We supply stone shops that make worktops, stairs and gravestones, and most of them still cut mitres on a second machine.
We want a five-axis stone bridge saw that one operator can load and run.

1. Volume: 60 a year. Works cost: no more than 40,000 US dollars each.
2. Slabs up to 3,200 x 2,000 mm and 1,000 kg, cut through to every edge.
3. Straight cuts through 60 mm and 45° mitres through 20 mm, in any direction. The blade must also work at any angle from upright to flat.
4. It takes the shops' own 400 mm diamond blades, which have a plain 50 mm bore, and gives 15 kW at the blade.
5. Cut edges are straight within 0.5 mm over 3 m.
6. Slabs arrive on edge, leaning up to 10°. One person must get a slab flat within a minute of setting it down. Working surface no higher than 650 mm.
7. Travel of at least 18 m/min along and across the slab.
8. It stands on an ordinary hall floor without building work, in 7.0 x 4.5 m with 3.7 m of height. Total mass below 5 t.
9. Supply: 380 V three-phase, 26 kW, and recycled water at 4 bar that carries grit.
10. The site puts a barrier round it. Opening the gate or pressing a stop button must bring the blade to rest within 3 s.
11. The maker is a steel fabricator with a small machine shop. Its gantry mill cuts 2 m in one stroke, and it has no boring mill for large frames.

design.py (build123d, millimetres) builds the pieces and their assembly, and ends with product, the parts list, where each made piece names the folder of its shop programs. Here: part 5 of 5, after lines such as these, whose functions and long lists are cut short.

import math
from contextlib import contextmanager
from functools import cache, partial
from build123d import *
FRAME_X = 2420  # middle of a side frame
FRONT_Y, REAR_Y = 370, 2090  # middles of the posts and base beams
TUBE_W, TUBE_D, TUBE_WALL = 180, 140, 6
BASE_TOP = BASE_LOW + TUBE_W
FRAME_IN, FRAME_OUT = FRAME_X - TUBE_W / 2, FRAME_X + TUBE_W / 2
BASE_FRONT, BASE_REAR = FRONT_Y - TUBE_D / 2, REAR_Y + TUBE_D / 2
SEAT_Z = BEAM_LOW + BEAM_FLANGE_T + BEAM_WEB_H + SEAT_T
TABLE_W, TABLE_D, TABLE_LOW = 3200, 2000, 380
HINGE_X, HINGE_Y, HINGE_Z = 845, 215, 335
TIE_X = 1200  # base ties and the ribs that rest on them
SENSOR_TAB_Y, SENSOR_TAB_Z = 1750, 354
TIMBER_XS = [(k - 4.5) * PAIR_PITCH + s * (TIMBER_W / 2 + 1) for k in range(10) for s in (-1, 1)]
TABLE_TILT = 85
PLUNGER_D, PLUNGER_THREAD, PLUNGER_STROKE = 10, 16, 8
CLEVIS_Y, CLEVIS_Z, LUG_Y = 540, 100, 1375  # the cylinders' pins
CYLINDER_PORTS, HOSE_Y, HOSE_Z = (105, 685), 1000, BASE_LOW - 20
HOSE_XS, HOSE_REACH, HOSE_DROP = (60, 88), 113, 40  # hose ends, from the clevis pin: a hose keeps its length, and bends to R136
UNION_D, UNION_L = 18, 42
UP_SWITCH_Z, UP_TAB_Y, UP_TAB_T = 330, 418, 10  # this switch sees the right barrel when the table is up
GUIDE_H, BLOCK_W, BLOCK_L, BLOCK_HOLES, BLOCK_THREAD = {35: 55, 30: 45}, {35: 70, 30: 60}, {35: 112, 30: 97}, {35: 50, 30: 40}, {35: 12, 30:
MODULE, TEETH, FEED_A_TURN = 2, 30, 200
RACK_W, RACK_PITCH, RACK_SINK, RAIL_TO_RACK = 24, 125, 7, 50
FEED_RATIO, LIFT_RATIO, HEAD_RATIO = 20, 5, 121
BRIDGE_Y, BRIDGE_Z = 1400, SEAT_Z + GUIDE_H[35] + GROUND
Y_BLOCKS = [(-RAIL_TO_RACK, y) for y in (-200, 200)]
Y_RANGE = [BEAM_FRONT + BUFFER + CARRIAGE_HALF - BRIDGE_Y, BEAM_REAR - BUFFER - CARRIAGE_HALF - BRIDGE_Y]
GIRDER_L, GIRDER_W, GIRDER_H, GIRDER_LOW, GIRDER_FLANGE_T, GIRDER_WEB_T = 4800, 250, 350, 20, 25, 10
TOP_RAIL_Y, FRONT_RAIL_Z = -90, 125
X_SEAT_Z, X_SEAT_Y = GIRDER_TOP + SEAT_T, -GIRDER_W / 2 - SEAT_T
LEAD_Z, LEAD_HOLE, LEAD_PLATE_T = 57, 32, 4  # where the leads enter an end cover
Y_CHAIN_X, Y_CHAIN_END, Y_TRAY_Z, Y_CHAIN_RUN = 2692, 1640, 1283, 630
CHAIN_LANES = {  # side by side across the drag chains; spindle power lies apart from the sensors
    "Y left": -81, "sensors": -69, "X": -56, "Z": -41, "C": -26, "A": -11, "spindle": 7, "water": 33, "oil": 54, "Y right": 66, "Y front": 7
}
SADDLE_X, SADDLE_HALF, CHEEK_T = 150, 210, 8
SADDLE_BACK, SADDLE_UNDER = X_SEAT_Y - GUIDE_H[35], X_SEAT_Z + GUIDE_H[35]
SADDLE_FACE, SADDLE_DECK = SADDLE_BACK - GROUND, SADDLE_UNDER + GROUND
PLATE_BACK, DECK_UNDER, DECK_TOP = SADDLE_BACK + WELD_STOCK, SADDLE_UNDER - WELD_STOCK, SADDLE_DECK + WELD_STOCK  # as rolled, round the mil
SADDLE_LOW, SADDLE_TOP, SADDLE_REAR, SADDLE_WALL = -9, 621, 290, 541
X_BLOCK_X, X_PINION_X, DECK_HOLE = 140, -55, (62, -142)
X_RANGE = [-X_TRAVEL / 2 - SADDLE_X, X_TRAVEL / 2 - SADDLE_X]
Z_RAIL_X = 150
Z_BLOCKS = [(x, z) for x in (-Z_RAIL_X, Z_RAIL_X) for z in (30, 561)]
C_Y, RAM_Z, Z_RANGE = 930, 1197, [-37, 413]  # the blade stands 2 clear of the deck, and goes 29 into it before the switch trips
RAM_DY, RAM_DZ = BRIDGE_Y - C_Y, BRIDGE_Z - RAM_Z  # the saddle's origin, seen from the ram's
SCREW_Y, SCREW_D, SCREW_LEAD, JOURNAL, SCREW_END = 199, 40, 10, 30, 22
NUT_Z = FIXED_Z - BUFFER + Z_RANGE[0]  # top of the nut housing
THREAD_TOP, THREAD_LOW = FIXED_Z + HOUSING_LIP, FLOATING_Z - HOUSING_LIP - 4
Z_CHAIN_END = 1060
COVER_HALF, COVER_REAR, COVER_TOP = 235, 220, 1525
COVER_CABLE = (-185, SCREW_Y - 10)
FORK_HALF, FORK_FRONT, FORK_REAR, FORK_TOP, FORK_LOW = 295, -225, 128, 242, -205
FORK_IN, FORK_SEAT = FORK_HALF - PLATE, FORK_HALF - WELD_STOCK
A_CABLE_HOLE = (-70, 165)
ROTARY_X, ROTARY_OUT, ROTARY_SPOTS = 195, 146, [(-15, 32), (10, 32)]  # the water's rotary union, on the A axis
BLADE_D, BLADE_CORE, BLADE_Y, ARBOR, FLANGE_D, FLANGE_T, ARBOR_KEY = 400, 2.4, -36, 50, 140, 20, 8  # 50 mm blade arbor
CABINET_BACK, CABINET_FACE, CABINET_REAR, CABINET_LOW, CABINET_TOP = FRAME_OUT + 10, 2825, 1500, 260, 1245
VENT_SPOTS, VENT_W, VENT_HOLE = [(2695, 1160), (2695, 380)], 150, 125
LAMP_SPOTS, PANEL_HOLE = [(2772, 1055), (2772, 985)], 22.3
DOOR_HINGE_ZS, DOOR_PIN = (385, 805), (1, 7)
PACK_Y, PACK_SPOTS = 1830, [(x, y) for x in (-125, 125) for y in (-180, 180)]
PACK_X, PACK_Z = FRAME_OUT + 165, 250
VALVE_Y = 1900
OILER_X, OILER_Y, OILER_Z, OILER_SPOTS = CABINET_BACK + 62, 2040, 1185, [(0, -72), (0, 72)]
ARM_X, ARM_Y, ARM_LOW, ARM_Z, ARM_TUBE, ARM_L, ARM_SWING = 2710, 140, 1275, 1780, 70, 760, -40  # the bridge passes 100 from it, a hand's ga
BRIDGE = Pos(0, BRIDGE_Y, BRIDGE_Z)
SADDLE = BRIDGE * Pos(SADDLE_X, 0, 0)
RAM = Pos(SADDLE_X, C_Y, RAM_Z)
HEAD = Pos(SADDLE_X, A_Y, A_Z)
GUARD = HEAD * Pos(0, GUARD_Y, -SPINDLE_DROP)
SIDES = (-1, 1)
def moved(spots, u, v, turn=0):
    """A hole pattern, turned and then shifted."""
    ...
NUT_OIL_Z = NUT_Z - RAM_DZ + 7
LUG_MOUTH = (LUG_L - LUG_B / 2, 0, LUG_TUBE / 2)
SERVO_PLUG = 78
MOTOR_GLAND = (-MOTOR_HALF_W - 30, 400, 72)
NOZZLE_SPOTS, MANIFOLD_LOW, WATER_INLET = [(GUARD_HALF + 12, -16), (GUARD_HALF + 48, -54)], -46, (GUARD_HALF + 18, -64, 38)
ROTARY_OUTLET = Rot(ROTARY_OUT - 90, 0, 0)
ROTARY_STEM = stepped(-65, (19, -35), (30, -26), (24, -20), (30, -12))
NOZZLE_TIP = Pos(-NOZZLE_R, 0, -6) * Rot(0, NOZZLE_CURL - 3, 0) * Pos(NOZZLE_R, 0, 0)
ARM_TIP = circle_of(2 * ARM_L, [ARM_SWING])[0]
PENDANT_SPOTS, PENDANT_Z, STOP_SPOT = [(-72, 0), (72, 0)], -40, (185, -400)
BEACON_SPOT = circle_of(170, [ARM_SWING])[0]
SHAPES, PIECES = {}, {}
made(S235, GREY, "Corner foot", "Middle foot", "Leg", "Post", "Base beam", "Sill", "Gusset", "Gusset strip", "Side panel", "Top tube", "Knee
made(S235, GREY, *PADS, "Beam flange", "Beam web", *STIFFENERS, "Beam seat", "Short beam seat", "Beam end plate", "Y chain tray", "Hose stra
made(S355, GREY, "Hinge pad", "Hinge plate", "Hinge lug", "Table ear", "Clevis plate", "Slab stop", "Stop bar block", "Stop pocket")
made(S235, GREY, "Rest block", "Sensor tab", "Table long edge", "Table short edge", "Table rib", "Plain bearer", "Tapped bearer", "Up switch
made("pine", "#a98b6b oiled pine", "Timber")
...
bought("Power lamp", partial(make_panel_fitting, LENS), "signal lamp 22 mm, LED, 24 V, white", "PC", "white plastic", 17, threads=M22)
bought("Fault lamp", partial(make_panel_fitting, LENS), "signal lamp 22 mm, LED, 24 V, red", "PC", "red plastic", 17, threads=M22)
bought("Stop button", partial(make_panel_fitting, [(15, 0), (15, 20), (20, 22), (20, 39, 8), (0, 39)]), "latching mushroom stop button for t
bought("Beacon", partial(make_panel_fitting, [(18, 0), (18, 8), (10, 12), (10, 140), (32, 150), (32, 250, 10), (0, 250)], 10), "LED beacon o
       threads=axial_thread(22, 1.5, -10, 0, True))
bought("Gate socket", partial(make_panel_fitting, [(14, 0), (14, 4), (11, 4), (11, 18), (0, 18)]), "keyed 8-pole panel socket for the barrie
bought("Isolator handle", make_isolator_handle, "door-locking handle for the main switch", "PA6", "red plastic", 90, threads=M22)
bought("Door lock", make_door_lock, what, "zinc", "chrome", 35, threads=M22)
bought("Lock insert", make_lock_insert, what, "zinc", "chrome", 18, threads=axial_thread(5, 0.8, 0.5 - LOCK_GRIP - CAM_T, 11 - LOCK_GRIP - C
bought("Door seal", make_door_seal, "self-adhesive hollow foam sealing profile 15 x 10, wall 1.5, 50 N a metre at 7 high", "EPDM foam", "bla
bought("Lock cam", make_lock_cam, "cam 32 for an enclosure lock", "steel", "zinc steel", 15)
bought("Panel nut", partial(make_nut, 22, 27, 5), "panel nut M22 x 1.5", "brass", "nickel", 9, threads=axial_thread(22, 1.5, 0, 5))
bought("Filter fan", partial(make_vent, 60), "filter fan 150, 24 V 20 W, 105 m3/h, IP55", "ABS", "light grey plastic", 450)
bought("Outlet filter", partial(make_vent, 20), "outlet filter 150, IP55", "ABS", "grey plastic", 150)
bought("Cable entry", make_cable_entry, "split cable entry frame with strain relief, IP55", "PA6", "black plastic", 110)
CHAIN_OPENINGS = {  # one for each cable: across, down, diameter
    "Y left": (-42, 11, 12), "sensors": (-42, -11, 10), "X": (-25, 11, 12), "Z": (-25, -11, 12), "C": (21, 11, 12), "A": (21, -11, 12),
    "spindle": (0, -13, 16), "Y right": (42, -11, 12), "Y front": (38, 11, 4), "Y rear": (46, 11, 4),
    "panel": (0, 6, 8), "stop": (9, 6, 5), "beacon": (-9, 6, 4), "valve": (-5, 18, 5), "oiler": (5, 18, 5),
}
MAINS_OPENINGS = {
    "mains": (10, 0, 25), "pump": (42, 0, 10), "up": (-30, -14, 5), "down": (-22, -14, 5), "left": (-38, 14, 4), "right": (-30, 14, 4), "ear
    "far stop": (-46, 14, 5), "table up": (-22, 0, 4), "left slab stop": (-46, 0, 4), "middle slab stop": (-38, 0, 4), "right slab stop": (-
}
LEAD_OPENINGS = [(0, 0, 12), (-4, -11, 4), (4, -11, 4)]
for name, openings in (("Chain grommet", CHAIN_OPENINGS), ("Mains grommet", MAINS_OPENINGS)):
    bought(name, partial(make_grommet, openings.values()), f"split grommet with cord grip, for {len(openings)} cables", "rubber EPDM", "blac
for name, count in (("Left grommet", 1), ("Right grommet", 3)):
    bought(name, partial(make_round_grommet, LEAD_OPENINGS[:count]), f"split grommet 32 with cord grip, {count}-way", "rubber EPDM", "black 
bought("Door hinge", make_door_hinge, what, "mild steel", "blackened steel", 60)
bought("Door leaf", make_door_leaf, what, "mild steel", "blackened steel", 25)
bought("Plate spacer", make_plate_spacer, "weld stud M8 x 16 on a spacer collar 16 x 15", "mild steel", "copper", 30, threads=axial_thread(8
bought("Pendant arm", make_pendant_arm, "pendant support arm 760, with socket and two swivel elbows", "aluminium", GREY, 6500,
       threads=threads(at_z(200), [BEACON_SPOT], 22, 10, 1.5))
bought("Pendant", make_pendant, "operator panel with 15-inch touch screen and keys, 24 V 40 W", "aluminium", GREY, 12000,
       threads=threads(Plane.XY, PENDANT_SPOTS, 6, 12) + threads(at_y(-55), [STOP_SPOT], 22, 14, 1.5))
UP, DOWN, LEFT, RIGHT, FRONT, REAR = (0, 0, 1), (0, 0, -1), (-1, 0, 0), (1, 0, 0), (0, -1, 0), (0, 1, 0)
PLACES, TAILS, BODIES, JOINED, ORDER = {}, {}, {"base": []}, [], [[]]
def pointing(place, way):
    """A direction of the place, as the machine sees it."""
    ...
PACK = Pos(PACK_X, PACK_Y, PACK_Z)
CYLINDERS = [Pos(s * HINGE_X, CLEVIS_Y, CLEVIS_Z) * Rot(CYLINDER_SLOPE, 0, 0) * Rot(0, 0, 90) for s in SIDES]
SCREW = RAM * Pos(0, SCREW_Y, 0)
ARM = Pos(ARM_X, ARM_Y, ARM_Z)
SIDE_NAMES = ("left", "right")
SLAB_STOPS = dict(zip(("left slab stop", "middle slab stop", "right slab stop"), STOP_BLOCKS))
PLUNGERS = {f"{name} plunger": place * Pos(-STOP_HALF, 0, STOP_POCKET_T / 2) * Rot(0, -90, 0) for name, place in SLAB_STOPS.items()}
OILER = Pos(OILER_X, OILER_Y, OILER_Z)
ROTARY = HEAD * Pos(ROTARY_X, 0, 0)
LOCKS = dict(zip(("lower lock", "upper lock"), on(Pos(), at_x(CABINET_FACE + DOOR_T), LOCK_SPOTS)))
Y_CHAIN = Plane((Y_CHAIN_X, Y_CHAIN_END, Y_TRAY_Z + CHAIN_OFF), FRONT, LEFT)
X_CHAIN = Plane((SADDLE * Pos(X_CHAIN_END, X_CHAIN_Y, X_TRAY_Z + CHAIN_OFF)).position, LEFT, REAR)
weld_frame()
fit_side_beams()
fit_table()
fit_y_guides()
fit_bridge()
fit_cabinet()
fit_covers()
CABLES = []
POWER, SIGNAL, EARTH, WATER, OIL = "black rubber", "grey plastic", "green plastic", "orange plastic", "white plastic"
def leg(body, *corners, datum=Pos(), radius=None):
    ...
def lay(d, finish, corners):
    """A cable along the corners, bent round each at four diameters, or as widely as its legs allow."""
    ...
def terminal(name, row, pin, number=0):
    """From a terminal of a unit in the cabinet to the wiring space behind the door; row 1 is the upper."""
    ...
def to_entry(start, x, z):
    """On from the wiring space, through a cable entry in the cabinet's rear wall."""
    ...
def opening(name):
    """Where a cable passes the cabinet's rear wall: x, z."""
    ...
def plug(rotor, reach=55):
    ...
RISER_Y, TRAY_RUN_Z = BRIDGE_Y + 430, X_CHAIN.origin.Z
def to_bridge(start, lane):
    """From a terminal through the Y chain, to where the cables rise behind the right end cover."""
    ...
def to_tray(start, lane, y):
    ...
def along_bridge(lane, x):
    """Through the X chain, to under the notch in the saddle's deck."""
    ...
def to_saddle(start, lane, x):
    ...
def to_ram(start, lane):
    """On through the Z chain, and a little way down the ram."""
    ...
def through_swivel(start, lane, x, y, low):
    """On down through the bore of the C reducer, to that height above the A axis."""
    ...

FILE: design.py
def wire_axes():
    drives = {axis: terminal("Servo drive", 1, 2, k) for k, axis in enumerate(("Y left", "Y right", "X", "Z", "C", "A"))}
    z, beside = BRIDGE_Z + LEAD_Z, BRIDGE_Y + GIRDER_W / 2 + 25

    def into_hood(side, y):
        end = plug(side)
        return leg("bridge", (end[0][1].X, y, z), (end[0][1].X, end[0][1].Y, z)) + end

    way = to_bridge(drives["Y right"], "Y right")
    lay(12, POWER, way + leg("bridge", (way[-1][1].X, way[-1][1].Y, z)) + into_hood("Y right", way[-1][1].Y))
    along = leg("bridge", (1700, beside, z), (-2160, beside, z), (-2160, RISER_Y, z))
    lay(12, POWER, to_tray(drives["Y left"], "Y left", beside) + along + into_hood("Y left", RISER_Y))
    end = plug("X")
    way = to_saddle(drives["X"], "X", end[0][1].X)
    lay(12, POWER, way + leg("saddle", way[-1][1] + Vector(0, 0, 280), end[0][1] - Vector(0, 0, 130)) + end)
    way, (x, y) = to_ram(drives["Z"], "Z"), COVER_CABLE
    lay(12, POWER, way + leg("ram", (x, -10, Z_CHAIN_END - 80), (x, -10, COVER_TOP - 60), (x, SCREW_Y, COVER_TOP - 60), datum=RAM) + plug("Z", -x - SERVO_PLUG))
    end = plug("C")
    lay(12, POWER, to_ram(drives["C"], "C") + leg("ram", end[0][1] + Vector(0, 0, 400)) + end)
    across = leg("fork", (FORK_IN - 60, *A_CABLE_HOLE), (FORK_HALF + 50, *A_CABLE_HOLE), datum=HEAD)
    lay(12, POWER, through_swivel(drives["A"], "A", 10, 17, A_CABLE_HOLE[1]) + across + plug("A", A_CABLE_HOLE[1] - SERVO_PLUG))
    gland = leg("cradle", (*MOTOR_GLAND[:2], MOTOR_GLAND[2] + 110), MOTOR_GLAND, datum=GUARD)
    lay(16, POWER, through_swivel(terminal("Spindle inverter", 1, 3), "spindle", -17, 0, 135) + gland)


def under_base(start, name, z):
    """From a terminal out of the cabinet, and down behind it to that height."""
    x, high = opening(name)
    y = CABINET_REAR + 54 - MAINS_OPENINGS[name][1]
    return to_entry(start, x, high) + leg("base", (x, y, high), (x, y, z))


def wire_table():
    for k, tail in enumerate(TAILS["table down"]):  # round the rear of the base
        x, z, rear = tail.position.X + 60, BASE_TOP + 4, BASE_REAR + 8 + 6 * k
        way = under_base(terminal("IO module", -1, k), SIDE_NAMES[k], 78)
        lay(4, SIGNAL, way + leg("base", (way[-1][1].X, rear, 78), (x, rear, 78), (x, rear, z), (x, SENSOR_TAB_Y, z), (x - 60, SENSOR_TAB_Y, z), tail.position))
    for k, (name, tail, pin) in enumerate(zip([*SLAB_STOPS, "table up"], TAILS["slab stops"] + TAILS["table up"], (5, 6, 7, 2))):  # along the front beam's back
        x, y = TIE_X - 140 + 6 * k, FRONT_Y + TUBE_D / 2 + 26 - 6 * k
        way = under_base(terminal("IO module", -1, pin), name, 105)
        way += leg("base", (way[-1][1].X, y, 105), (x, y, 105))
        if name in SLAB_STOPS:  # it bends over the hinge's axis, and so keeps its length
            z, along, (out, front, high) = HINGE_Z + 26, 42 - 6 * k, (tail * Pos(0, 0, 20)).position
            way += leg("base", (x, y, z), (x, HINGE_Y + 100, z))
            way += leg("table", (x, HINGE_Y - 100, z), (x, along, TABLE_LOW - 5), (out, along, TABLE_LOW - 5), (out, front - 14, TABLE_LOW - 5), (out, front, high), tail.position)
        else:
            way += leg("base", (x, y, UP_SWITCH_Z), (x, tail.position.Y - 30, UP_SWITCH_Z)) + leg("base", (0, 0, 30), (0, 0, 0), datum=tail)
        lay(4, SIGNAL, way)


def wire_sensors():
    for k, (lane, tail) in enumerate(zip(("Y front", "Y rear"), TAILS["Y right"])):  # beside the servo's lead through the end cover
        way, hole = to_bridge(terminal("IO module", 1, k), lane), (PLACES["Lead plate"][1] * Pos(*LEAD_OPENINGS[k + 1][:2])).position
        inside = leg("bridge", (hole.X, BRIDGE_Y + 200, hole.Z), (FRAME_X - 12, BRIDGE_Y + 150, BRIDGE_Z + 60), tail.position + Vector(-30, 0, 46), tail.position + Vector(0, 0, 46), tail.position)
        lay(4, SIGNAL, way + leg("bridge", (way[-1][1].X, way[-1][1].Y, hole.Z), (hole.X, way[-1][1].Y, hole.Z)) + inside)
    box = PLACES["Sensor box"][0] * Pos(0, 0, 45)
    way = to_saddle(terminal("IO module", 1, 4), "sensors", SADDLE_X - 115)
    lay(10, SIGNAL, way + leg("saddle", (way[-1][1].X, box.position.Y, box.position.Z)) + leg("saddle", (-60, 0, 0), datum=box))

    def socket(k):
        return leg("saddle", (20 * k - 45, -40, 0), (20 * k - 45, -70, 0), datum=box)

    for k, tail in enumerate(TAILS["Z"]):
        lay(4, SIGNAL, socket(k + 2) + leg("saddle", (0, 0, 150), (0, 0, 0), datum=tail))
    for k, tail in enumerate(TAILS["X"]):
        lay(4, SIGNAL, socket(1 - k) + leg("saddle", tail.position + Vector(0, 125, 45), tail.position + Vector(0, 0, 45), tail.position))


def lay_oil_lines():
    left, right, deck = (p * Pos(0, 0, 10) for p in PLACES["Oil distributor"])
    a, low = CHAIN_LANES["oil"], Y_CHAIN.origin.Z
    way = to_bridge(leg("base", (OILER_X + 47, OILER_Y, low), (Y_CHAIN_X + a, OILER_Y, low)), "oil")
    end = leg("bridge", (-64, 0, 0), (-40, 0, 0), datum=right)
    lay(6, OIL, way + leg("bridge", *[(x, RISER_Y + a, right.position.Z) for x in (Y_CHAIN_X + a, end[0][1].X)]) + end)
    lay(6, OIL, leg("bridge", (40, 0, 0), datum=right) + leg("bridge", (-40, 0, 0), datum=left))
    way = leg("bridge", (0, 0, 10), datum=right) + leg("bridge", (right.position.X, X_CHAIN.origin.Y + a, right.position.Z), (1900, X_CHAIN.origin.Y + a, TRAY_RUN_Z))
    over = leg("saddle", (-95, 205, DECK_UNDER - 30), (-95, 205, DECK_TOP + 22), (60, 115, DECK_TOP + 10), datum=SADDLE)
    lay(6, OIL, way + along_bridge("oil", SADDLE_X - 95) + over + leg("saddle", (-90, 0, 0), (-40, 0, 0), datum=deck))

    def outlet(body, place, k, reach):
        return leg(body, (15 * k - 15, -24, 0), (15 * k - 15, -reach, 0), datum=place)

    cap, side = Y_BLOCKS[1][1] - BLOCK_L[35] / 2 + 8, 1 - RAIL_TO_RACK - BLOCK_W[35] / 2
    for s, place in zip(SIDES, (left, right)):  # to both Y blocks, and over the rack at the pinion's guard
        for k, (x, y) in enumerate(((side, -cap), (RACK_W + 4, 62), (side, 2 * Y_BLOCKS[1][1] - cap))):
            way = outlet("bridge", place, k, place.position.Z - SEAT_Z - 38)
            lay(4, OIL, way + leg("bridge", *[(u, BRIDGE_Y + y, SEAT_Z + 38) for u in (way[-1][1].X, s * (FRAME_X + x))]))
    (x, y), z = DECK_HOLE, SADDLE_UNDER - 18
    x_cap, z_cap = X_BLOCK_X - BLOCK_L[35] / 2, (Z_RAIL_X, SADDLE_FACE - 10)
    ends = (
        [(x, y, DECK_TOP + 30), (x, y, z), (x, TOP_RAIL_Y - 22, z), (x_cap, TOP_RAIL_Y - 22, z)],  # X guides
        [(120, -70, DECK_TOP + 25), (0, -110, NUT_OIL_Z), (0, SCREW_Y + 35 - RAM_DY, NUT_OIL_Z)],  # ball nut
        [(Z_RAIL_X, PLATE_BACK + 30, SADDLE_TOP + 25), (*z_cap, SADDLE_TOP + 25), (*z_cap, Z_BLOCKS[-1][1] + BLOCK_L[30] / 2)],  # Z guides
    )
    for k, end in enumerate(ends):
        lay(4, OIL, outlet("saddle", deck, k, 55) + leg("saddle", *end, datum=SADDLE))


def wire_cabinet():
    x, z = opening("mains")
    y = CABINET_REAR + 118
    lay(25, POWER, to_entry(terminal("Isolator", -1, 0), x, z) + leg("base", (x, y, z), (x + 220, y, z), (x + 220, y, 13), (x + 500, y, 13)))
    links = [(17, ("Isolator", 1, 2), ("Contactor", 1, 1)), (17, ("Contactor", -1, 1), ("Contactor", 1, 2, 2)), (17, ("Contactor", -1, 2, 2), ("Terminal rail", 1, -1)),
             (17, ("Terminal rail", -1, -1), ("Spindle breaker", -1, 1)), (15, ("Spindle breaker", 1, 1), ("Spindle inverter", -1, 0)),
             (13, ("Terminal rail", -1, -2), ("Pump breaker", -1, 1)), (8, ("Pump breaker", 1, 1), ("Contactor", 1, 1, 1)),
             (13, ("Isolator", 1, 4), ("Control breaker", 1, 2)), (6, ("Control breaker", -1, 1), ("Power supply", 1, 1)),
             (8, ("Spindle inverter", 1, 0), ("Braking resistor", -1, -1)), (6, ("Power supply", -1, 1), ("Terminal rail", 1, 22)),
             (4, ("Terminal rail", 1, 1), ("CNC", -1, 8)), (4, ("Terminal rail", 1, 14), ("IO module", -1, 9)), (4, ("Terminal rail", 1, 27), ("Safety relay", -1, 0)),
             (4, ("Safety relay", -1, 4), ("Contactor", -1, 0)), (4, ("Safety relay", -1, 5), ("Contactor", -1, 0, 2)),
             (4, ("Safety relay", 1, 5), ("Spindle inverter", -1, 6)), (4, ("Safety relay", 1, 0), ("IO module", 1, 9)),
             (4, ("IO module", -1, 8), ("Contactor", -1, 0, 1)), (4, ("CNC", 1, -1), ("IO module", 1, 2)),
             (4, ("CNC", 1, 2), ("Servo drive", -1, 0)), (4, ("Servo drive", -1, 4, 5), ("Spindle inverter", -1, 4))]
    links += [(4, ("Safety relay", 1, k), ("Servo drive", -1, 3, k)) for k in range(6)]  # stop and safe torque off
    links += [(5, ("Terminal rail", 1, 15 + k), ("Servo drive", -1, 1, k)) for k in range(6)]  # 24 V for logic and brakes
    links += [(13, ("Terminal rail", -1, k - 6), ("Drive breaker", -1, 1, k)) for k in range(3)]
    links += [(7, ("Drive breaker", 1, 2 * (k % 2), k // 2), ("Servo drive", -1, 2, k)) for k in range(6)]
    links += [(4, ("Servo drive", -1, 4, k), ("Servo drive", -1, 0, k + 1)) for k in range(5)]
    for d, a, b in links:
        lay(d, POWER if d > 4 else SIGNAL, terminal(*a) + terminal(*b)[::-1])
    frame, floor, door = (leg(body, (45, 0, 0), (0, 0, 0), datum=p * Pos(*LUG_MOUTH)) for body, p in zip(("base", "base", "door"), PLACES["Earth lug"]))
    x, z = opening("earth")
    lay(6, EARTH, to_entry(terminal("Terminal rail", 1, 4), x, z) + leg("base", (x, frame[0][1].Y, z), frame[0][1] + Vector(50, 0, 0)) + frame)
    lay(6, EARTH, terminal("Terminal rail", -1, 2) + floor)
    loop = leg("base", (CABINET_FACE - 30, BASE_FRONT + 60, 620)) + leg("door", (CABINET_FACE - 30, BASE_FRONT + 60, 440), door[0][1] + Vector(-40, 0, 80))  # it twists beside the hinges
    lay(6, EARTH, terminal("Terminal rail", -1, 0) + loop + door)
    for k, (spot, depth) in enumerate([*zip(LAMP_SPOTS, (30, 30)), (moved(VENT_SPOTS, 55, 55)[1], 60)]):
        lay(4, SIGNAL, terminal("IO module", 1, 5 + k) + leg("base", (spot[0], BASE_FRONT + 130, spot[1]), (spot[0], BASE_FRONT + depth, spot[1])))
    pump = leg("base", (102, -260, 365), (102, -125, 365), datum=PACK)
    x, z = opening("pump")
    lay(10, POWER, to_entry(terminal("Contactor", -1, 2, 1), x, z) + leg("base", (x, PACK_Y - 260, z)) + pump)
    for k, (s, (x, z)) in enumerate(zip(SIDES, map(opening, ("up", "down")))):  # the tilt valve's solenoids
        coil = leg("base", (-118, -260, 400), (-118, 130, 400), (80 * s, 130, 400), (80 * s, 130, 347), datum=PACK * Pos(0, 5 * k, 0))
        lay(5, SIGNAL, to_entry(terminal("IO module", -1, 3 + k), x, z) + leg("base", (x, PACK_Y - 260, z)) + coil)
    (x, z), top = opening("valve"), CABINET_TOP + 6
    coil = leg("base", (-70, -50, 105), (0, -50, 105), (0, -18, 105), datum=PLACES["Water valve"][0])
    lay(5, SIGNAL, to_entry(terminal("IO module", 1, 3), x, z) + leg("base", (x, CABINET_REAR + 60, z)) + coil)
    x, z = opening("oiler")
    lay(5, SIGNAL, to_entry(terminal("IO module", 1, 3), x, z) + leg("base", (x, OILER_Y - 110, z)) + leg("base", (30, -110, 145), (30, -62, 145), datum=OILER))
    lay(7, SIGNAL, terminal("Safety relay", -1, 3) + leg("base", (0, 0, -110), (0, 0, -30), datum=PLACES["Gate socket"][0]))
    way, (x, y, z) = under_base(terminal("Safety relay", -1, 2), "far stop", 70), (PLACES["Stop box"][0] * Pos(0, -35, 50)).position
    out, rear, sill = -FRAME_OUT - 8, BASE_REAR + 22, BASE_TOP + 8  # round the rear of the base, and along the left sill
    lay(5, SIGNAL, way + leg("base", (way[-1][1].X, rear, 70), (out, rear, 70), (out, rear, sill), (out, REAR_Y - 150, sill), (x, REAR_Y - 300, sill), (x, y, sill), (x, y, z)))
    pendant = [(*ARM_TIP, 165), (*ARM_TIP, PENDANT_Z)]
    for name, start, end in (("panel", ("CNC", 1, 6), pendant), ("stop", ("Safety relay", -1, 1), pendant), ("beacon", ("IO module", 1, 8), [(*BEACON_SPOT, 165), (*BEACON_SPOT, 190)])):
        (x, z), (side, _, d) = opening(name), CHAIN_OPENINGS[name]  # over the cabinet and up the post
        over = leg("base", (x, CABINET_REAR + 50, z), (x, CABINET_REAR + 50, top), (ARM_X + side, ARM_Y, top))
        lay(d, SIGNAL, to_entry(terminal(*start), x, z) + over + leg("base", (0, 0, 165), *end, datum=ARM * Pos(side, 0, 0)))


def lay_hoses():
    valve, z = PLACES["Water valve"][0] * Pos(0, 0, 55), Y_CHAIN.origin.Z
    x = valve.position.X
    strainer, supply, drain = PLACES["Strainer"][0], BASE_REAR + 130, BASE_REAR + 90
    lay(25, POWER, leg("base", (0, 60, -45), (0, supply - VALVE_Y, -45), datum=strainer) + leg("base", (x, supply, 12), (x + 400, supply, 12)))
    lay(16, POWER, leg("base", (0, 0, -180), (0, 0, -250), (0, drain - VALVE_Y, -300), datum=strainer) + leg("base", (x, drain, 8), (x + 400, drain, 8)))  # from the flushing cock
    start = leg("base", (0, 45, 0), datum=valve) + leg("base", (x, VALVE_Y, z), (Y_CHAIN_X + CHAIN_LANES["water"], VALVE_Y - 70, z))
    lay(25, WATER, through_swivel(start, "water", 10, -14, 110) + leg("fork", (-30, 0, 0), (ROTARY_X + ROTARY_STEM[0][1], 0, 0), datum=HEAD))
    down = leg("cradle", (247, -140, 94), datum=HEAD) + leg("cradle", (249, -56, 244), (*WATER_INLET[:2], 115), WATER_INLET, datum=GUARD)
    lay(25, WATER, leg("cradle", (0, 0, 50), (0, 0, 80), datum=ROTARY * ROTARY_OUTLET) + down)
    for k, (side, port) in enumerate((side, port) for side in range(2) for port in (1, 0)):
        x, y, union = PACK_X - 45 + 30 * k, HOSE_Y + 30 - 20 * k, PLACES["Hose bracket"][side] * Pos(HOSE_XS[port], 0, 0)
        wide, deep = (146, -92) if port == 0 else (90, -64)
        pipe = leg("base", (x, PACK_Y + 170, PACK_Z + 270), (x, PACK_Y + 270, PACK_Z + 270), (x, PACK_Y + 270, HOSE_Z), (x, y, HOSE_Z), (union.position.X + wide, y, HOSE_Z))
        lay(12, "zinc steel", pipe + leg("base", (wide, deep, HOSE_Z - union.position.Z), (0, deep, 0), (0, -UNION_L / 2, 0), datum=union))  # pipe 12 x 1.5
        valve_end = leg(f"{SIDE_NAMES[side]} barrel", *[(HOSE_REACH - u, -HOSE_XS[port], -HOSE_DROP) for u in (12, 0)], datum=CYLINDERS[side])
        lay(14, POWER, leg("base", (0, UNION_L / 2, 0), (0, UNION_L / 2 + 12, 0), datum=union) + valve_end)  # the hose bends in the plane in which the cylinder swings


wire_axes()
wire_table()
wire_sensors()
wire_cabinet()
lay_oil_lines()
lay_hoses()


# Joints


def joint(name, kind, on_body, moves, place, axis=UP, **more):
    return {"name": name, "type": kind, "on": on_body, "moves": moves, "at": list(place.position), "axis": pointing(place, axis), **more}


def place_of(copy):
    name, _, number = copy.rpartition("-")
    return PLACES[name][int(number) - 1]


def copy_in(body, name):
    return next(c for c in BODIES[body] if c.rpartition("-")[0] == name)


GEARING = [  # the rotor's body, the body that carries it, servo, reducer, the body and the joint that it turns, ratio
    ("Y left rotor", "bridge", "Feed", "Feed", "Y left pinion", "Y left pinion", FEED_RATIO),
    ("Y right rotor", "bridge", "Feed", "Feed", "Y right pinion", "Y right pinion", FEED_RATIO),
    ("X rotor", "saddle", "Feed", "Feed", "X pinion", "X pinion", FEED_RATIO),
    ("Z rotor", "ram", "Lift", "Lift", "lift screw", "lift screw", LIFT_RATIO),
    ("C rotor", "ram", "Head", "Swivel", "fork", "C", HEAD_RATIO),
    ("A rotor", "fork", "Head", "Tilt", "cradle", "A", HEAD_RATIO),
]


PARKED = {"Z": 403, "Y": 1150, "C": 0, "A": 0}  # just inside the overtravel switches, with the blade upright and to the front
STOPS_UP = dict.fromkeys(SLAB_STOPS, 90)


def drive(name, kind, rotor, **rating):
    moving = copy_in(rotor, f"{kind} rotor")
    return {"joint": name, "by": [moving.replace("rotor", "servo"), moving], **rating}

@cache
def shape(name):
    return SHAPES[name]()


def copies(name):
    return [place * shape(name) for place in PLACES[name]]


@cache
def box_of(copy):
    return (place_of(copy) * shape(copy.rpartition("-")[0])).bounding_box(optimal=False)


def touch(a, b):
    return all(lo <= hi + 0.1 for p, q in ((a, b), (b, a)) for lo, hi in zip(box_of(p).min, box_of(q).max))


if __name__ == "__main__":
    assembly = Compound(children=[
        *copies("Base beam"),  # Base beam
        *copies("Sill"),  # Sill
        *copies("Post"),  # Post
        *copies("Leg"),  # Leg
        *copies("Corner foot"),  # Corner foot
        *copies("Middle foot"),  # Middle foot
        *copies("Gusset"),  # Gusset
        *copies("Gusset strip"),  # Gusset strip
        *copies("Top tube"),  # Top tube
        *copies("Side panel"),  # Side panel
        *copies("Knee plate"),  # Knee plate
        *copies("Knee strip"),  # Knee strip
        *copies("Short pad"),  # Short pad
        *copies("Long pad"),  # Long pad
        *copies("Short shim"),  # Short shim
        *copies("Long shim"),  # Long shim
        *copies("Beam flange"),  # Beam flange
        *copies("Beam web"),  # Beam web
        *copies("Beam seat"),  # Beam seat
        *copies("Short beam seat"),  # Short beam seat
        *copies("Wide stiffener"),  # Wide stiffener
        *copies("Stiffener"),  # Stiffener
        *copies("Narrow stiffener"),  # Narrow stiffener
        *copies("Beam end plate"),  # Beam end plate
        *copies("Screw M12x35"),  # Screw M12x35
        *copies("Hinge pad"),  # Hinge pad
        *copies("Clevis plate"),  # Clevis plate
        *copies("Pin keeper"),  # Pin keeper
        *copies("Hose bracket"),  # Hose bracket
        *copies("Bulkhead union"),  # Bulkhead union
        *copies("Up switch tab"),  # Up switch tab
        *copies("Rest block"),  # Rest block
        *copies("Sensor tab"),  # Sensor tab
        *copies("Hose strap"),  # Hose strap
        *copies("Y chain tray"),  # Y chain tray
        *copies("Cabinet rail"),  # Cabinet rail
        *copies("Cabinet bracket"),  # Cabinet bracket
        *copies("Pack shelf"),  # Pack shelf
        *copies("Oiler shelf"),  # Oiler shelf
        *copies("Stop box pad"),  # Stop box pad
        *copies("Pendant bracket"),  # Pendant bracket
        *copies("Pendant post"),  # Pendant post
        *copies("Earth stud"),  # Earth stud
        *copies("Earth lug"),  # Earth lug
        *copies("Lock nut M6"),  # Lock nut M6
        *copies("Nut M20"),  # Nut M20
        *copies("Jack screw M20x55"),  # Jack screw M20x55
        *copies("Hole plug"),  # Hole plug
        *copies("Hinge plate"),  # Hinge plate
        *copies("Hinge lug"),  # Hinge lug
        *copies("Hinge bush"),  # Hinge bush
        *copies("Screw M12x40"),  # Screw M12x40
        *copies("Jack screw M20x60"),  # Jack screw M20x60
        *copies("Limit switch"),  # Limit switch
        *copies("Switch nut"),  # Switch nut
        *copies("Cylinder barrel"),  # Cylinder barrel
        *copies("Cylinder rod"),  # Cylinder rod
        *copies("Pivot pin"),  # Pivot pin
        *copies("Pin circlip"),  # Pin circlip
        *copies("Table long edge"),  # Table long edge
        *copies("Table short edge"),  # Table short edge
        *copies("Table rib"),  # Table rib
        *copies("Tapped bearer"),  # Tapped bearer
        *copies("Plain bearer"),  # Plain bearer
        *copies("Table ear"),  # Table ear
        *copies("Stop pocket"),  # Stop pocket
        *copies("Stop bar block"),  # Stop bar block
        *copies("Slab stop"),  # Slab stop
        *copies("Stop pin"),  # Stop pin
        *copies("Index plunger"),  # Index plunger
        *copies("Plunger pin"),  # Plunger pin
        *copies("Timber"),  # Timber
        *copies("Timber washer"),  # Timber washer
        *copies("Screw M8x35"),  # Screw M8x35
        *copies("Y rail"),  # Y rail
        *copies("Screw M8x30"),  # Screw M8x30
        *copies("Y rack"),  # Y rack
        *copies("Screw M6x30"),  # Screw M6x30
        *copies("Y block"),  # Y block
        *copies("End carriage"),  # End carriage
        *copies("Stop dog"),  # Stop dog
        *copies("Pinion guard"),  # Pinion guard
        *copies("Lead plate"),  # Lead plate
        *copies("Left grommet"),  # Left grommet
        *copies("Right grommet"),  # Right grommet
        *copies("Y chain arm"),  # Y chain arm
        *copies("Screw M8x20"),  # Screw M8x20
        *copies("Screw M8x25"),  # Screw M8x25
        *copies("Buffer"),  # Buffer
        *copies("Beam cap"),  # Beam cap
        *copies("Button screw M6x10"),  # Button screw M6x10
        *copies("Girder flange"),  # Girder flange
        *copies("Front web"),  # Front web
        *copies("Girder rib"),  # Girder rib
        *copies("Rear web"),  # Rear web
        *copies("Foot shim"),  # Foot shim
        *copies("Bridge foot"),  # Bridge foot
        *copies("Top seat"),  # Top seat
        *copies("Right top seat"),  # Right top seat
        *copies("Front seat"),  # Front seat
        *copies("Right front seat"),  # Right front seat
        *copies("Buffer post"),  # Buffer post
        *copies("X chain tray"),  # X chain tray
        *copies("X rail"),  # X rail
        *copies("X rack"),  # X rack
        *copies("X block"),  # X block
        *copies("Ledge"),  # Ledge
        *copies("Ledge hanger"),  # Ledge hanger
        *copies("Button screw M6x12"),  # Button screw M6x12
        *copies("Saddle plate"),  # Saddle plate
        *copies("Saddle deck"),  # Saddle deck
        *copies("Saddle cheek"),  # Saddle cheek
        *copies("Cheek strap"),  # Cheek strap
        *copies("Saddle wall"),  # Saddle wall
        *copies("X chain arm"),  # X chain arm
        *copies("Z block"),  # Z block
        *copies("Bellows frame"),  # Bellows frame
        *copies("Button screw M4x8"),  # Button screw M4x8
        *copies("Ram plate"),  # Ram plate
        *copies("Ram shelf"),  # Ram shelf
        *copies("Ram rib"),  # Ram rib
        *copies("Ram seat"),  # Ram seat
        *copies("Housing pad"),  # Housing pad
        *copies("Switch cam"),  # Switch cam
        *copies("Motor horn"),  # Motor horn
        *copies("Stand-off"),  # Stand-off
        *copies("Z rail"),  # Z rail
        *copies("Housing dowel"),  # Housing dowel
        *copies("Ball screw"),  # Ball screw
        *copies("Ball nut"),  # Ball nut
        *copies("Nut housing"),  # Nut housing
        *copies("Bearing housing"),  # Bearing housing
        *copies("Thrust bearing inner ring"),  # Thrust bearing inner ring
        *copies("Thrust bearing outer ring"),  # Thrust bearing outer ring
        *copies("Bearing retainer"),  # Bearing retainer
        *copies("Tail bearing inner ring"),  # Tail bearing inner ring
        *copies("Tail bearing outer ring"),  # Tail bearing outer ring
        *copies("Screw circlip"),  # Screw circlip
        *copies("Bearing spacer"),  # Bearing spacer
        *copies("Lock nut"),  # Lock nut
        *copies("Coupling"),  # Coupling
        *copies("Screw M10x80"),  # Screw M10x80
        *copies("Motor plate"),  # Motor plate
        *copies("Lift reducer"),  # Lift reducer
        *copies("Lift reducer output"),  # Lift reducer output
        *copies("Lift reducer input"),  # Lift reducer input
        *copies("Lift servo"),  # Lift servo
        *copies("Lift rotor"),  # Lift rotor
        *copies("Swivel reducer"),  # Swivel reducer
        *copies("Swivel reducer output"),  # Swivel reducer output
        *copies("Swivel reducer input"),  # Swivel reducer input
        *copies("Swivel seal"),  # Swivel seal
        *copies("Screw M10x40"),  # Screw M10x40
        *copies("Head servo"),  # Head servo
        *copies("Head rotor"),  # Head rotor
        *copies("Screw M10x45"),  # Screw M10x45
        *copies("Fork top"),  # Fork top
        *copies("Splash skirt"),  # Splash skirt
        *copies("Left fork cheek"),  # Left fork cheek
        *copies("Right fork cheek"),  # Right fork cheek
        *copies("Stop post"),  # Stop post
        *copies("Fork front"),  # Fork front
        *copies("Cradle plate"),  # Cradle plate
        *copies("Left cradle cheek"),  # Left cradle cheek
        *copies("Right cradle cheek"),  # Right cradle cheek
        *copies("Screw M12x20"),  # Screw M12x20
        *copies("Saw motor"),  # Saw motor
        *copies("Spindle"),  # Spindle
        *copies("Dowel"),  # Dowel
        *copies("Tilt reducer"),  # Tilt reducer
        *copies("Tilt reducer output"),  # Tilt reducer output
        *copies("Tilt reducer input"),  # Tilt reducer input
        *copies("Tilt seal"),  # Tilt seal
        *copies("Trunnion"),  # Trunnion
        *copies("Screw M10x30"),  # Screw M10x30
        *copies("Tilt bearing inner ring"),  # Tilt bearing inner ring
        *copies("Tilt bearing outer ring"),  # Tilt bearing outer ring
        *copies("Bearing cap"),  # Bearing cap
        *copies("Cap plug"),  # Cap plug
        *copies("Bearing box band"),  # Bearing box band
        *copies("Box cleat"),  # Box cleat
        *copies("Bearing box end"),  # Bearing box end
        *copies("Screw M6x35"),  # Screw M6x35
        *copies("Servo box band"),  # Servo box band
        *copies("Servo box end"),  # Servo box end
        *copies("Water union"),  # Water union
        *copies("Water union stem"),  # Water union stem
        *copies("Screw M6x16"),  # Screw M6x16
        *copies("Guard back"),  # Guard back
        *copies("Guard rim"),  # Guard rim
        *copies("Knob lug"),  # Knob lug
        *copies("Latch keeper"),  # Latch keeper
        *copies("Button screw M8x20"),  # Button screw M8x20
        *copies("Blade flange"),  # Blade flange
        *copies("Blade"),  # Blade
        *copies("Outer flange"),  # Outer flange
        *copies("Arbor nut"),  # Arbor nut
        *copies("Guard lid"),  # Guard lid
        *copies("Lid pin"),  # Lid pin
        *copies("Hub rim"),  # Hub rim
        *copies("Hub face"),  # Hub face
        *copies("Lid rib"),  # Lid rib
        *copies("Latch"),  # Latch
        *copies("Button screw M3x4"),  # Button screw M3x4
        *copies("Knob"),  # Knob
        *copies("Flap hanger"),  # Flap hanger
        *copies("Button screw M5x16"),  # Button screw M5x16
        *copies("Lock nut M5"),  # Lock nut M5
        *copies("Splash flap"),  # Splash flap
        *copies("Flap washer"),  # Flap washer
        *copies("Water manifold"),  # Water manifold
        *copies("Nozzle"),  # Nozzle
        *copies("Screw M16x40"),  # Screw M16x40
        *copies("Feed reducer"),  # Feed reducer
        *copies("Feed reducer output"),  # Feed reducer output
        *copies("Feed reducer input"),  # Feed reducer input
        *copies("Y pinion"),  # Y pinion
        *copies("Feed servo"),  # Feed servo
        *copies("Feed rotor"),  # Feed rotor
        *copies("X pinion"),  # X pinion
        *copies("Sensor box"),  # Sensor box
        *copies("Oil distributor"),  # Oil distributor
        *copies("Cabinet shell"),  # Cabinet shell
        *copies("Plate spacer"),  # Plate spacer
        *copies("Clinch nut"),  # Clinch nut
        *copies("Cabinet end"),  # Cabinet end
        *copies("Seal upright"),  # Seal upright
        *copies("Seal rail"),  # Seal rail
        *copies("Button screw M8x12"),  # Button screw M8x12
        *copies("Mounting plate"),  # Mounting plate
        *copies("Nut M8"),  # Nut M8
        *copies("Servo drive"),  # Servo drive
        *copies("Spindle inverter"),  # Spindle inverter
        *copies("Braking resistor"),  # Braking resistor
        *copies("Isolator"),  # Isolator
        *copies("CNC"),  # CNC
        *copies("IO module"),  # IO module
        *copies("Power supply"),  # Power supply
        *copies("Safety relay"),  # Safety relay
        *copies("Contactor"),  # Contactor
        *copies("Terminal rail"),  # Terminal rail
        *copies("Drive breaker"),  # Drive breaker
        *copies("Spindle breaker"),  # Spindle breaker
        *copies("Pump breaker"),  # Pump breaker
        *copies("Control breaker"),  # Control breaker
        *copies("Button screw M5x8"),  # Button screw M5x8
        *copies("Outlet filter"),  # Outlet filter
        *copies("Filter fan"),  # Filter fan
        *copies("Button screw M4x12"),  # Button screw M4x12
        *copies("Power lamp"),  # Power lamp
        *copies("Panel nut"),  # Panel nut
        *copies("Fault lamp"),  # Fault lamp
        *copies("Gate socket"),  # Gate socket
        *copies("Cable entry"),  # Cable entry
        *copies("Chain grommet"),  # Chain grommet
        *copies("Mains grommet"),  # Mains grommet
        *copies("Cabinet door"),  # Cabinet door
        *copies("Door rail"),  # Door rail
        *copies("Door stile"),  # Door stile
        *copies("Door leaf"),  # Door leaf
        *copies("Door hinge"),  # Door hinge
        *copies("Door seal"),  # Door seal
        *copies("Isolator handle"),  # Isolator handle
        *copies("Door lock"),  # Door lock
        *copies("Lock insert"),  # Lock insert
        *copies("Lock cam"),  # Lock cam
        *copies("Button screw M4x10"),  # Button screw M4x10
        *copies("Power pack"),  # Power pack
        *copies("Screw M8x16"),  # Screw M8x16
        *copies("Water valve"),  # Water valve
        *copies("Strainer"),  # Strainer
        *copies("Oiler"),  # Oiler
        *copies("Pendant arm"),  # Pendant arm
        *copies("Beacon"),  # Beacon
        *copies("Pendant"),  # Pendant
        *copies("Stop button"),  # Stop button
        *copies("Stop box"),  # Stop box
        *copies("Y chain anchor"),  # Y chain anchor
        *copies("Sunk screw M6x20"),  # Sunk screw M6x20
        *copies("Y chain"),  # Y chain
        *copies("X chain anchor"),  # X chain anchor
        *copies("X chain"),  # X chain
        *copies("Z chain anchor"),  # Z chain anchor
        *copies("Sunk screw M6x12"),  # Sunk screw M6x12
        *copies("Z chain"),  # Z chain
        *copies("Slide cover front"),  # Slide cover front
        *copies("Slide cover side"),  # Slide cover side
        *copies("Left hood"),  # Left hood
        *copies("Left hood front"),  # Left hood front
        *copies("Hood back"),  # Hood back
        *copies("Hood wall"),  # Hood wall
        *copies("Right hood"),  # Right hood
        *copies("Right hood front"),  # Right hood front
        *copies("Left bellows"),  # Left bellows
        *copies("Right bellows"),  # Right bellows
    ])

    product = {
        "name": "Five-axis stone bridge saw",
        "yearly": 60,
        "pieces": PIECES,
        "bodies": BODIES,
        # Welds are MAG fillet or corner welds, stitched and ground flush on covers; the earth studs are stud-welded.
        # Screws in guides, drives and the head are 12.9, zinc-flake coated, and set with medium thread-locker. The weld beads are not drawn
        "joins": [[a, b, kind] for a, name, kind in JOINED for b in (f"{name}-{k + 1}" for k in range(len(PLACES[name]))) if touch(a, b)],
        "joints": [
            joint("Y", "slide", "base", "bridge", BRIDGE, REAR, range=Y_RANGE),
            joint("X", "slide", "bridge", "saddle", SADDLE * Pos(0, TOP_RAIL_Y, X_SEAT_Z), RIGHT, range=X_RANGE),
            joint("Z", "slide", "saddle", "ram", SCREW * Pos(0, 0, NUT_Z), range=Z_RANGE),
            joint("C", "hinge", "ram", "fork", RAM, range=[-185, 185]),
            joint("A", "hinge", "fork", "cradle", HEAD, RIGHT, range=[0, 90], after={"Z": 200}),
            joint("spindle", "hinge", "cradle", "spindle", GUARD, REAR),
            joint("table", "hinge", "base", "table", Pos(0, HINGE_Y, HINGE_Z), RIGHT, range=[0, TABLE_TILT], after=PARKED | STOPS_UP),
            *[joint(name, "hinge", "table", name, place, range=[0, 90], after={f"{name} plunger": PLUNGER_STROKE}, holds_by=[f"Plunger pin-{k + 1}", f"Slab stop-{k + 1}"]) for k, (name, place) in enumerate(SLAB_STOPS.items())],
            *[joint(name, "slide", "table", name, place, range=[0, PLUNGER_STROKE], holds_by=[f"Index plunger-{k + 1}", f"Plunger pin-{k + 1}"]) for k, (name, place) in enumerate(PLUNGERS.items())],
            joint("door", "hinge", "base", "door", PLACES["Door hinge"][0] * Pos(DOOR_PIN[0], 0, DOOR_PIN[1]), FRONT, range=[0, 215], after=dict.fromkeys(LOCKS, 90), holds_by="hand"),
            *[joint(name, "hinge", "door", name, place, range=[0, 90], holds_by=[f"Door lock-{k + 1}", f"Lock insert-{k + 1}"]) for k, (name, place) in enumerate(LOCKS.items())],
            *[joint(f"{side} barrel", "hinge", "base", f"{side} barrel", place, FRONT) for side, place in zip(SIDE_NAMES, CYLINDERS)],
            *[joint(f"{side} rod", "slide", f"{side} barrel", f"{side} rod", place * Pos(CYLINDER_PORTS[1], 0, 0), RIGHT) for side, place in zip(SIDE_NAMES, CYLINDERS)],
            *[joint(f"Y {side} pinion", "hinge", "bridge", f"Y {side} pinion", place) for side, place in zip(SIDE_NAMES, PLACES["Y pinion"])],
            joint("X pinion", "hinge", "saddle", "X pinion", PLACES["X pinion"][0]),
            joint("lift screw", "hinge", "ram", "lift screw", SCREW * Pos(0, 0, THREAD_TOP)),
            *[joint(rotor, "hinge", carrier, rotor, place_of(copy_in(rotor, f"{servo} rotor"))) for rotor, carrier, servo, *_ in GEARING],
        ],
        "loops": [{"between": [f"{side} rod", "table"], "at": [s * HINGE_X, LUG_Y, HINGE_Z], "axis": RIGHT} for side, s in zip(SIDE_NAMES, SIDES)],
        "couples": [
            {"follows": "Y left pinion", "drive": "Y", "ratio": -360 / FEED_A_TURN, "between": ["Y pinion-1", "Y rack-1"], "unit": True},
            {"follows": "Y right pinion", "drive": "Y", "ratio": 360 / FEED_A_TURN, "between": ["Y pinion-2", "Y rack-2"], "unit": True},
            {"follows": "X pinion", "drive": "X", "ratio": -360 / FEED_A_TURN, "between": ["X pinion-1", "X rack-1"], "unit": True},
            {"follows": "lift screw", "drive": "Z", "ratio": 360 / SCREW_LEAD, "between": ["Ball screw-1", "Ball nut-1"], "unit": True},
            *[{"follows": rotor, "drive": turns, "ratio": ratio, "between": [copy_in(rotor, f"{kind} reducer input"), copy_in(out, f"{kind} reducer output")], "unit": True}
              for rotor, _, _, kind, out, turns, ratio in GEARING],
        ],
        "stops": [
            {"joint": "Y", "at": Y_RANGE[0], "between": ["Stop dog-3", "Buffer-2"]},
            {"joint": "Y", "at": Y_RANGE[1], "between": ["Stop dog-4", "Buffer-4"]},
            {"joint": "X", "at": X_RANGE[0], "between": ["Saddle cheek-1", "Buffer-5"]},
            {"joint": "X", "at": X_RANGE[1], "between": ["Saddle cheek-2", "Buffer-6"]},
            {"joint": "Z", "at": Z_RANGE[0], "between": ["Buffer-7", "Nut housing-1"]},
            {"joint": "Z", "at": Z_RANGE[1], "between": ["Buffer-9", "Nut housing-1"]},
            {"joint": "table", "at": 0, "between": ["Table rib-1", "Jack screw M20x60-2"]},
            {"joint": "table", "at": TABLE_TILT, "between": ["Cylinder rod-1", "Cylinder barrel-1"]},
            *[{"joint": name, "at": at, "between": [f"Slab stop-{k + 1}", f"Stop pocket-{k + 1}"]} for k, name in enumerate(SLAB_STOPS) for at in (0, 90)],
        ],
        # Y has two servos, paired in the control, each giving 7.2 N m x 20 x 0.93 at a radius of 31.8; one is named for both
        # The table has two cylinders of 50 kN at an arm of 283 or more; one is named for both, and their load-holding valves as the brake
        "drives": [
            drive("Y", "Feed", "Y right rotor", rated=8400, peak=15000, speed=333),
            drive("X", "Feed", "X rotor", rated=4200, peak=7500, speed=333),
            drive("Z", "Lift", "Z rotor", rated=10000, peak=19000, speed=50, brake=True),
            drive("C", "Head", "C rotor", rated=460, peak=1000, speed=90, brake=True),
            drive("A", "Head", "A rotor", rated=460, peak=1000, speed=60, brake=True),
            {"joint": "spindle", "by": ["Saw motor-1", "Spindle-1"], "rated": 48, "peak": 72, "speed": 18000},
            {"joint": "table", "by": ["Cylinder barrel-1", "Cylinder rod-1"], "rated": 25000, "peak": 28000, "speed": 2, "brake": True},
        ],
        "tools": [{"on": "Blade-1", "at": list((GUARD * Pos(0, BLADE_Y, 0)).position), "payload_kg": 5}],
        # Bellows and drag chains are fast to two bodies each. The bellows fold; the chains roll on their links' pins
        "slings": [*[[f"{name}-1", "bridge", "saddle"] for name in BELLOWS_SPANS], ["Y chain-1", "base", "bridge"], ["X chain-1", "bridge", "saddle"], ["Z chain-1", "ram", "saddle"]],
        "carries": [{"on": [f"Timber-{k + 1}" for k in range(len(TIMBER_XS))], "newtons": 9810}],
        # Rails
        #   3 x 380 V, 50 Hz, 63 A, of which 26 kW draw 47: mains cable 5 x 16 mm2, then 16 mm2 through Isolator, Contactor-1 and Contactor-3 to the Terminal rail.
        #   From there the inverter has a C40 and 10 mm2; each pair of drives has a C16 and the pump its own switch, on short taps of 6 mm2.
        #   Earth: the Terminal rail's bar, 10 mm2 to a stud each on frame, cabinet and door, and a core in each motor cable.
        #   24 V, 10 A: Power supply, fed from the Isolator through the Control breaker; CNC, IO module, Safety relay, Pendant, drives and brakes, valves, sensors, lamps and fan take 9 A.
        # Motors
        #   Y left, Y right, X, Z, C, A: Servo drive-1 to -6 (14 A peak), each by one screened hybrid cable of 12 mm, 4 x 1.5 mm2 with a pair
        #   for the encoder and one for the brake, to a keyed M23 plug. Each drive has its 24 V lead; those of Z, C and A switch their own brakes.
        #   Saw motor, 30 A: Spindle inverter, screened chain cable 4 x 6 mm2, 16 mm. Pump, 5 A: Contactor-2, 4 x 1.5 mm2, 10 mm.
        # IO module
        #   Inputs: table down (Limit switch-1, -2), table up (-3), slab stops up (-4 to -6) and Y overtravel (-9, -10) by their own leads; Z (-7, -8) and X (-11, -12)
        #   through the Sensor box; the Water valve's flow switch; the Safety relay's state. Outputs: Contactor-2, both tilt solenoids, Water valve, Oiler, Beacon, lamps, Filter fan.
        # Stop
        #   Both Stop buttons, and the barrier's gate on the Gate socket, reach the Safety relay in two channels each. By a lead to each, it has the six drives and the inverter
        #   brake: the blade's 4.3 kJ go into the Braking resistor within 1 s. After 1.5 s it takes their torque off, the brakes close, and Contactor-1 and -3 drop.
        #   Their mirror contacts are in its reset loop, and free the gate's lock: the guard's lid and the slab stops are reached only with the machine dead.
        # Interlocks
        #   The table rises only with all three slab stops up, Z up, the bridge parked, and C and A at 0.
        #   The spindle runs only with the table down, no slab stop up and water flowing.
        #   At every tilt, the blade's rim goes no more than 10 into the deck.
        "cables": CABLES,
        "order": ORDER[0],
        "show": [
            {"move": {"Z": 150, "X": -1450, "Y": -400, "spindle": 720}, "seconds": 1},
            {"move": {"Z": -1.5, "spindle": 1080}, "seconds": 0.4},
            {"move": {"X": 1000, "spindle": 2520}, "seconds": 1.6, "steady": True},
            {"move": {"Z": 250, "spindle": 2880}, "seconds": 0.4},
            {"move": {"C": 90, "A": 45, "spindle": 3600}, "seconds": 0.8},
            {"move": {"Z": 92, "spindle": 3960}, "seconds": 0.3},
            {"move": {"Y": 900, "spindle": 5040}, "seconds": 1.2, "steady": True},
            {"move": {"Z": PARKED["Z"], "spindle": 5400}, "seconds": 0.4},
            {"move": PARKED | {"X": 0}, "seconds": 0.7},
            {"move": dict.fromkeys(PLUNGERS, PLUNGER_STROKE), "seconds": 0.1},
            {"move": STOPS_UP, "seconds": 0.4},
            {"move": dict.fromkeys(PLUNGERS, 0), "seconds": 0.1},
            {"move": {"table": TABLE_TILT}, "seconds": 1.4},
        ],
        "spec": {
            "grams": 4500000,
            "volts": 380,
            "watts": 26000,
            "flows": [{"of": "water", "bar": 4, "in": list((GUARD * Pos(*WATER_INLET) * Pos(0, 0, -3)).position), "out": list((nozzle * NOZZLE_TIP).position), "bore": 4} for nozzle in PLACES["Nozzle"]],
        },
    }
